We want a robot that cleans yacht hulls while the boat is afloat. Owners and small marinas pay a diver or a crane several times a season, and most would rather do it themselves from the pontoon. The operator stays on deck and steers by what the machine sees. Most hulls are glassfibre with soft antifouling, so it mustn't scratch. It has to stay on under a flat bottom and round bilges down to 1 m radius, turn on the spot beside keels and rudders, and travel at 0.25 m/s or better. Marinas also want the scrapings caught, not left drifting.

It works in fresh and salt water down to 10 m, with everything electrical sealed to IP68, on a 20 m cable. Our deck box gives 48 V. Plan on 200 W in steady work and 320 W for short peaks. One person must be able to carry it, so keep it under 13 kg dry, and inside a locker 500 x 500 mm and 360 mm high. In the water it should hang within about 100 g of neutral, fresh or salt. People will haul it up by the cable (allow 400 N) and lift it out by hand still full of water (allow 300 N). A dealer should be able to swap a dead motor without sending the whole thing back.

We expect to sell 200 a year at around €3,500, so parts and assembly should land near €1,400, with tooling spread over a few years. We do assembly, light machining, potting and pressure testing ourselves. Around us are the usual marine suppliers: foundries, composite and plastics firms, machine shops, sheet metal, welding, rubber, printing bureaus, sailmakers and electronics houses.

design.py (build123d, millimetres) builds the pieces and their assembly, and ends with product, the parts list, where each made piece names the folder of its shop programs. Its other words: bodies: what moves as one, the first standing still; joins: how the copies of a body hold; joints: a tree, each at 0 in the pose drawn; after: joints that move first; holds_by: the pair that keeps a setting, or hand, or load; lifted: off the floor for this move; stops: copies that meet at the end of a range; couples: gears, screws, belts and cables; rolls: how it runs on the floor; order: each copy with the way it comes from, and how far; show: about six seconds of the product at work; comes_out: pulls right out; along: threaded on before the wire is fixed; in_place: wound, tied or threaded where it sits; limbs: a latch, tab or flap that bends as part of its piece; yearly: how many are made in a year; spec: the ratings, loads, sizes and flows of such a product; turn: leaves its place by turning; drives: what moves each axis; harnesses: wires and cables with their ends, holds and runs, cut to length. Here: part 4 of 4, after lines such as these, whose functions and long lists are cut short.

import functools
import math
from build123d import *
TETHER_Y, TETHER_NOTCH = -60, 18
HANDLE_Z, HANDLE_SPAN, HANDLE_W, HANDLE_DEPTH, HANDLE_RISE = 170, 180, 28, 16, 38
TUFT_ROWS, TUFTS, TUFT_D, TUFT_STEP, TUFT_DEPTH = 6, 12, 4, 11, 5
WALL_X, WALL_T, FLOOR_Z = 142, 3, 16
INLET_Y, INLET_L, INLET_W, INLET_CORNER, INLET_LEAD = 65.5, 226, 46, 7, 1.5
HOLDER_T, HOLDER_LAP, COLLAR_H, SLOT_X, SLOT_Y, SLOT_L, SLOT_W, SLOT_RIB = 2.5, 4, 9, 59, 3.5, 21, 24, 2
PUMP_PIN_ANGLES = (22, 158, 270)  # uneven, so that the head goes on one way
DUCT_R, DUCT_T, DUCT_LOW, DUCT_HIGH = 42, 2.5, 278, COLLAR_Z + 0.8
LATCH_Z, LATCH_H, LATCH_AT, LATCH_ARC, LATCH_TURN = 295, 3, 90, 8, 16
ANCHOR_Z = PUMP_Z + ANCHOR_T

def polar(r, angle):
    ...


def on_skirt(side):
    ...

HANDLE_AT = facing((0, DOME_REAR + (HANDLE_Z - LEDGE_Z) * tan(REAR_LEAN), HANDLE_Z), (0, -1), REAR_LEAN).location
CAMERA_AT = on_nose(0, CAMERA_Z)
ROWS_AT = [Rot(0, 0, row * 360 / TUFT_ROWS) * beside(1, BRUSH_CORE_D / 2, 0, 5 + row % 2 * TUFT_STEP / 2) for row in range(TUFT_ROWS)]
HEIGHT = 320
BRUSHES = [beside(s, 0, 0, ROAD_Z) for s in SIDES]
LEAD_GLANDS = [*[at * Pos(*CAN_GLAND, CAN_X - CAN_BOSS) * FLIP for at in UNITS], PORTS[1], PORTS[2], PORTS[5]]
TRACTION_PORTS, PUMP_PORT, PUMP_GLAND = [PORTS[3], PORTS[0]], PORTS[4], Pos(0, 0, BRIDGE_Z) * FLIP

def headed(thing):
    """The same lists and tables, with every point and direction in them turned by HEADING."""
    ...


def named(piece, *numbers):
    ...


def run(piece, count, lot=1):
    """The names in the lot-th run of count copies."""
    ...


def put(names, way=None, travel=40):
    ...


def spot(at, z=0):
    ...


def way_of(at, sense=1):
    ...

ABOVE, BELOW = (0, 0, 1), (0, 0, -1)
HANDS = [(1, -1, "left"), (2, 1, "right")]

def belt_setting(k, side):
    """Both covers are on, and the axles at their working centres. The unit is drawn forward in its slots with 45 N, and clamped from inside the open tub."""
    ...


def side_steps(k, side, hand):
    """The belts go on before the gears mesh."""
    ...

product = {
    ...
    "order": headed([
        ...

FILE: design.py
        *[{"group": f"{hand} brush", "steps": [put(f"Brush core-{k}"), put(f"Bush-{8 + k}", (-s, 0, 0)),
                                               *[put(run("Bristle tuft", TUFTS, row), way_of(BRUSHES[k - 1] * at), 15)
                                                 for row, at in enumerate(ROWS_AT, (k - 1) * TUFT_ROWS + 1)]]}
          for k, s, hand in HANDS],
        {"group": "central brush", "steps": [put("Brush axle-1"), *[put(f"@{hand} brush", (s, 0, 0), 220) for _, s, hand in HANDS]]},
        put("@central brush", BELOW, 80),
        *[step for hand in HANDS for step in side_steps(*hand)],
        *[step for k, s, _ in HANDS for step in belt_setting(k, s)],
        {"group": "pump unit", "steps": [
            put("Pump head-1"), put("Shaft seal-5", ABOVE), put("Shaft seal-6", ABOVE), put("Pump O-ring-1", BELOW),
            put(["Pump motor-1", "Pump motor shaft-1"], BELOW, 60), put(run("Pump sealing screw", 4), ABOVE), put("Pump can-1", BELOW, 120),
            *[put(f"Can screw-{k}", (*polar(1, a), 0), 15) for k, a in enumerate(PUMP_PIN_ANGLES, 1)], put("Pump gland-1", BELOW),
            put("Tether anchor-1", ABOVE), put(run("Head screw", 2), ABOVE),
            put("Outlet duct-1", ABOVE, 70), put(run("Duct screw", 3), ABOVE, 60),
            put("Impeller-1", ABOVE, 60), put("Shaft screw-3", ABOVE)]},
        {"group": "capsule", "steps": [
            put("Capsule-1"), *[put(f"Lead gland-{k}", way_of(at), 20) for k, at in enumerate(LEAD_GLANDS[2:], 3)],
            *[put(f"Traction socket-{k}", way_of(at), 20) for k, at in enumerate(TRACTION_PORTS, 1)], put("Pump socket-1", way_of(PUMP_PORT), 20),
            put("Large gland nut-1", way_of(PUMP_PORT, -1), 8), *[put(f"Gland nut-{k}", way_of(at, -1), 8) for k, at in enumerate(LEAD_GLANDS[2:] + TRACTION_PORTS, 1)],
            put("Robot board-1", ABOVE), put(run("Board screw", 4), ABOVE), put("Capsule O-ring-1", ABOVE)]},
        {"group": "bridge", "steps": [
            put("Bridge-1"), put("@capsule", ABOVE), put(run("Capsule screw", 4, 4), BELOW), put("@pump unit", ABOVE, 80),
            put(run("Pump foot washer", 3), BELOW), put(run("Pump foot screw", 3), BELOW), put("Anode-1", ABOVE), put("Anode screw-1", ABOVE), put("Anode nut-1", BELOW)]},
        put("@bridge", ABOVE, 60), put(run("Deck screw", 4, 2), ABOVE),
        {"group": "lid", "steps": [
            put("Capsule lid-1"), put("Tether socket-1", ABOVE), put("Large gland nut-2", BELOW), put("Heat block-1", BELOW),
            put(run("Lid sealing screw", 2), ABOVE), put("Thermal putty-1", BELOW)]},
        {"put": ["@lid"], "path": [[0, 0, 45], [0, -120, 0]]}, put(run("Capsule screw", 12), ABOVE, 20),
        put("Tether termination-1", ABOVE), put("Termination nut-1", BELOW, 15), put("Tether plug-1", ABOVE, 15),
        {"group": "shell", "steps": [
            put("Shell-1"), put("Handle doubler-1", way_of(HANDLE_AT, -1)), put(run("Corner pad", 2), ABOVE), put(run("Crown float", 2), BELOW, 190),
            put("Handle-1", way_of(HANDLE_AT)), put(named("Fender washer", 17, 18), way_of(HANDLE_AT, -1)), put(run("Handle screw", 2), way_of(HANDLE_AT, -1)),
            put(run("Lamp", 2), way_of(CAMERA_AT)), *[put(names, way_of(CAMERA_AT, -1)) for names in (run("Lamp nut", 2), "Camera seat-1", "Camera-1", "Camera ring-1")],
            put(run("Camera screw", 3), way_of(CAMERA_AT), 50)]},
        put("@shell", ABOVE, 230), put(run("Corner washer", 4), ABOVE, 20), put(run("Deck screw", 4), ABOVE, 20),
        *[put(f"Skirt screw-{k}", way_of(on_skirt(s))) for k, s, _ in HANDS],
        {**put("Outlet guard-1", ABOVE), "turn": {"at": [0, 0, DUCT_HIGH], "axis": list(ABOVE), "angle": LATCH_TURN}},
    ]),
    "show": [
        {"move": {"camera.tilt": 20}, "light": True, "seconds": 0.7},
        {"move": {"impeller": -1440, "left flap": 70, "right flap": 70}, "seconds": 1, "steady": True},
        {"move": {"roll": 400, "impeller": -4320}, "seconds": 2, "steady": True},
        {"move": {"roll": 0, "impeller": -7200}, "seconds": 2, "steady": True},
        {"move": {"impeller": -7560, "left flap": 0, "right flap": 0, "camera.tilt": 0}, "seconds": 0.5},
    ],
    # IP68 holds for the capsule, motor units, camera and lamps; the body floods
    "spec": {"grams": 9500, "size": [425, 425, HEIGHT], "volts": 48, "watts": 200, "ip": 68, "depth_m": 10, "use": "outdoor, wet, salt water", "rpm": 2800,
             "loads": headed([{"on": "Handle-1", "newtons": 300, "way": way_of(HANDLE_AT), "at": spot(HANDLE_AT, HANDLE_RISE + HANDLE_DEPTH / 2)},  # lifted out full of water
                              # Hauled aboard by the tether; anchor and bridge bear a snatch of twice that
                              {"on": "Tether anchor-1", "newtons": 400, "way": list(ABOVE), "at": [0, TETHER_Y, ANCHOR_Z]}]),
             "flows": headed([{"of": "water", "bar": 0.05, "in": [SLOT_X + SLOT_L / 2, INLET_Y + SLOT_Y, FLOOR_Z - 1], "out": [DUCT_R / 2, DUCT_R / 2, DUCT_HIGH - 2],
                               "open": {"left flap": 70, "right flap": 70}, "bore": 60}])},
}
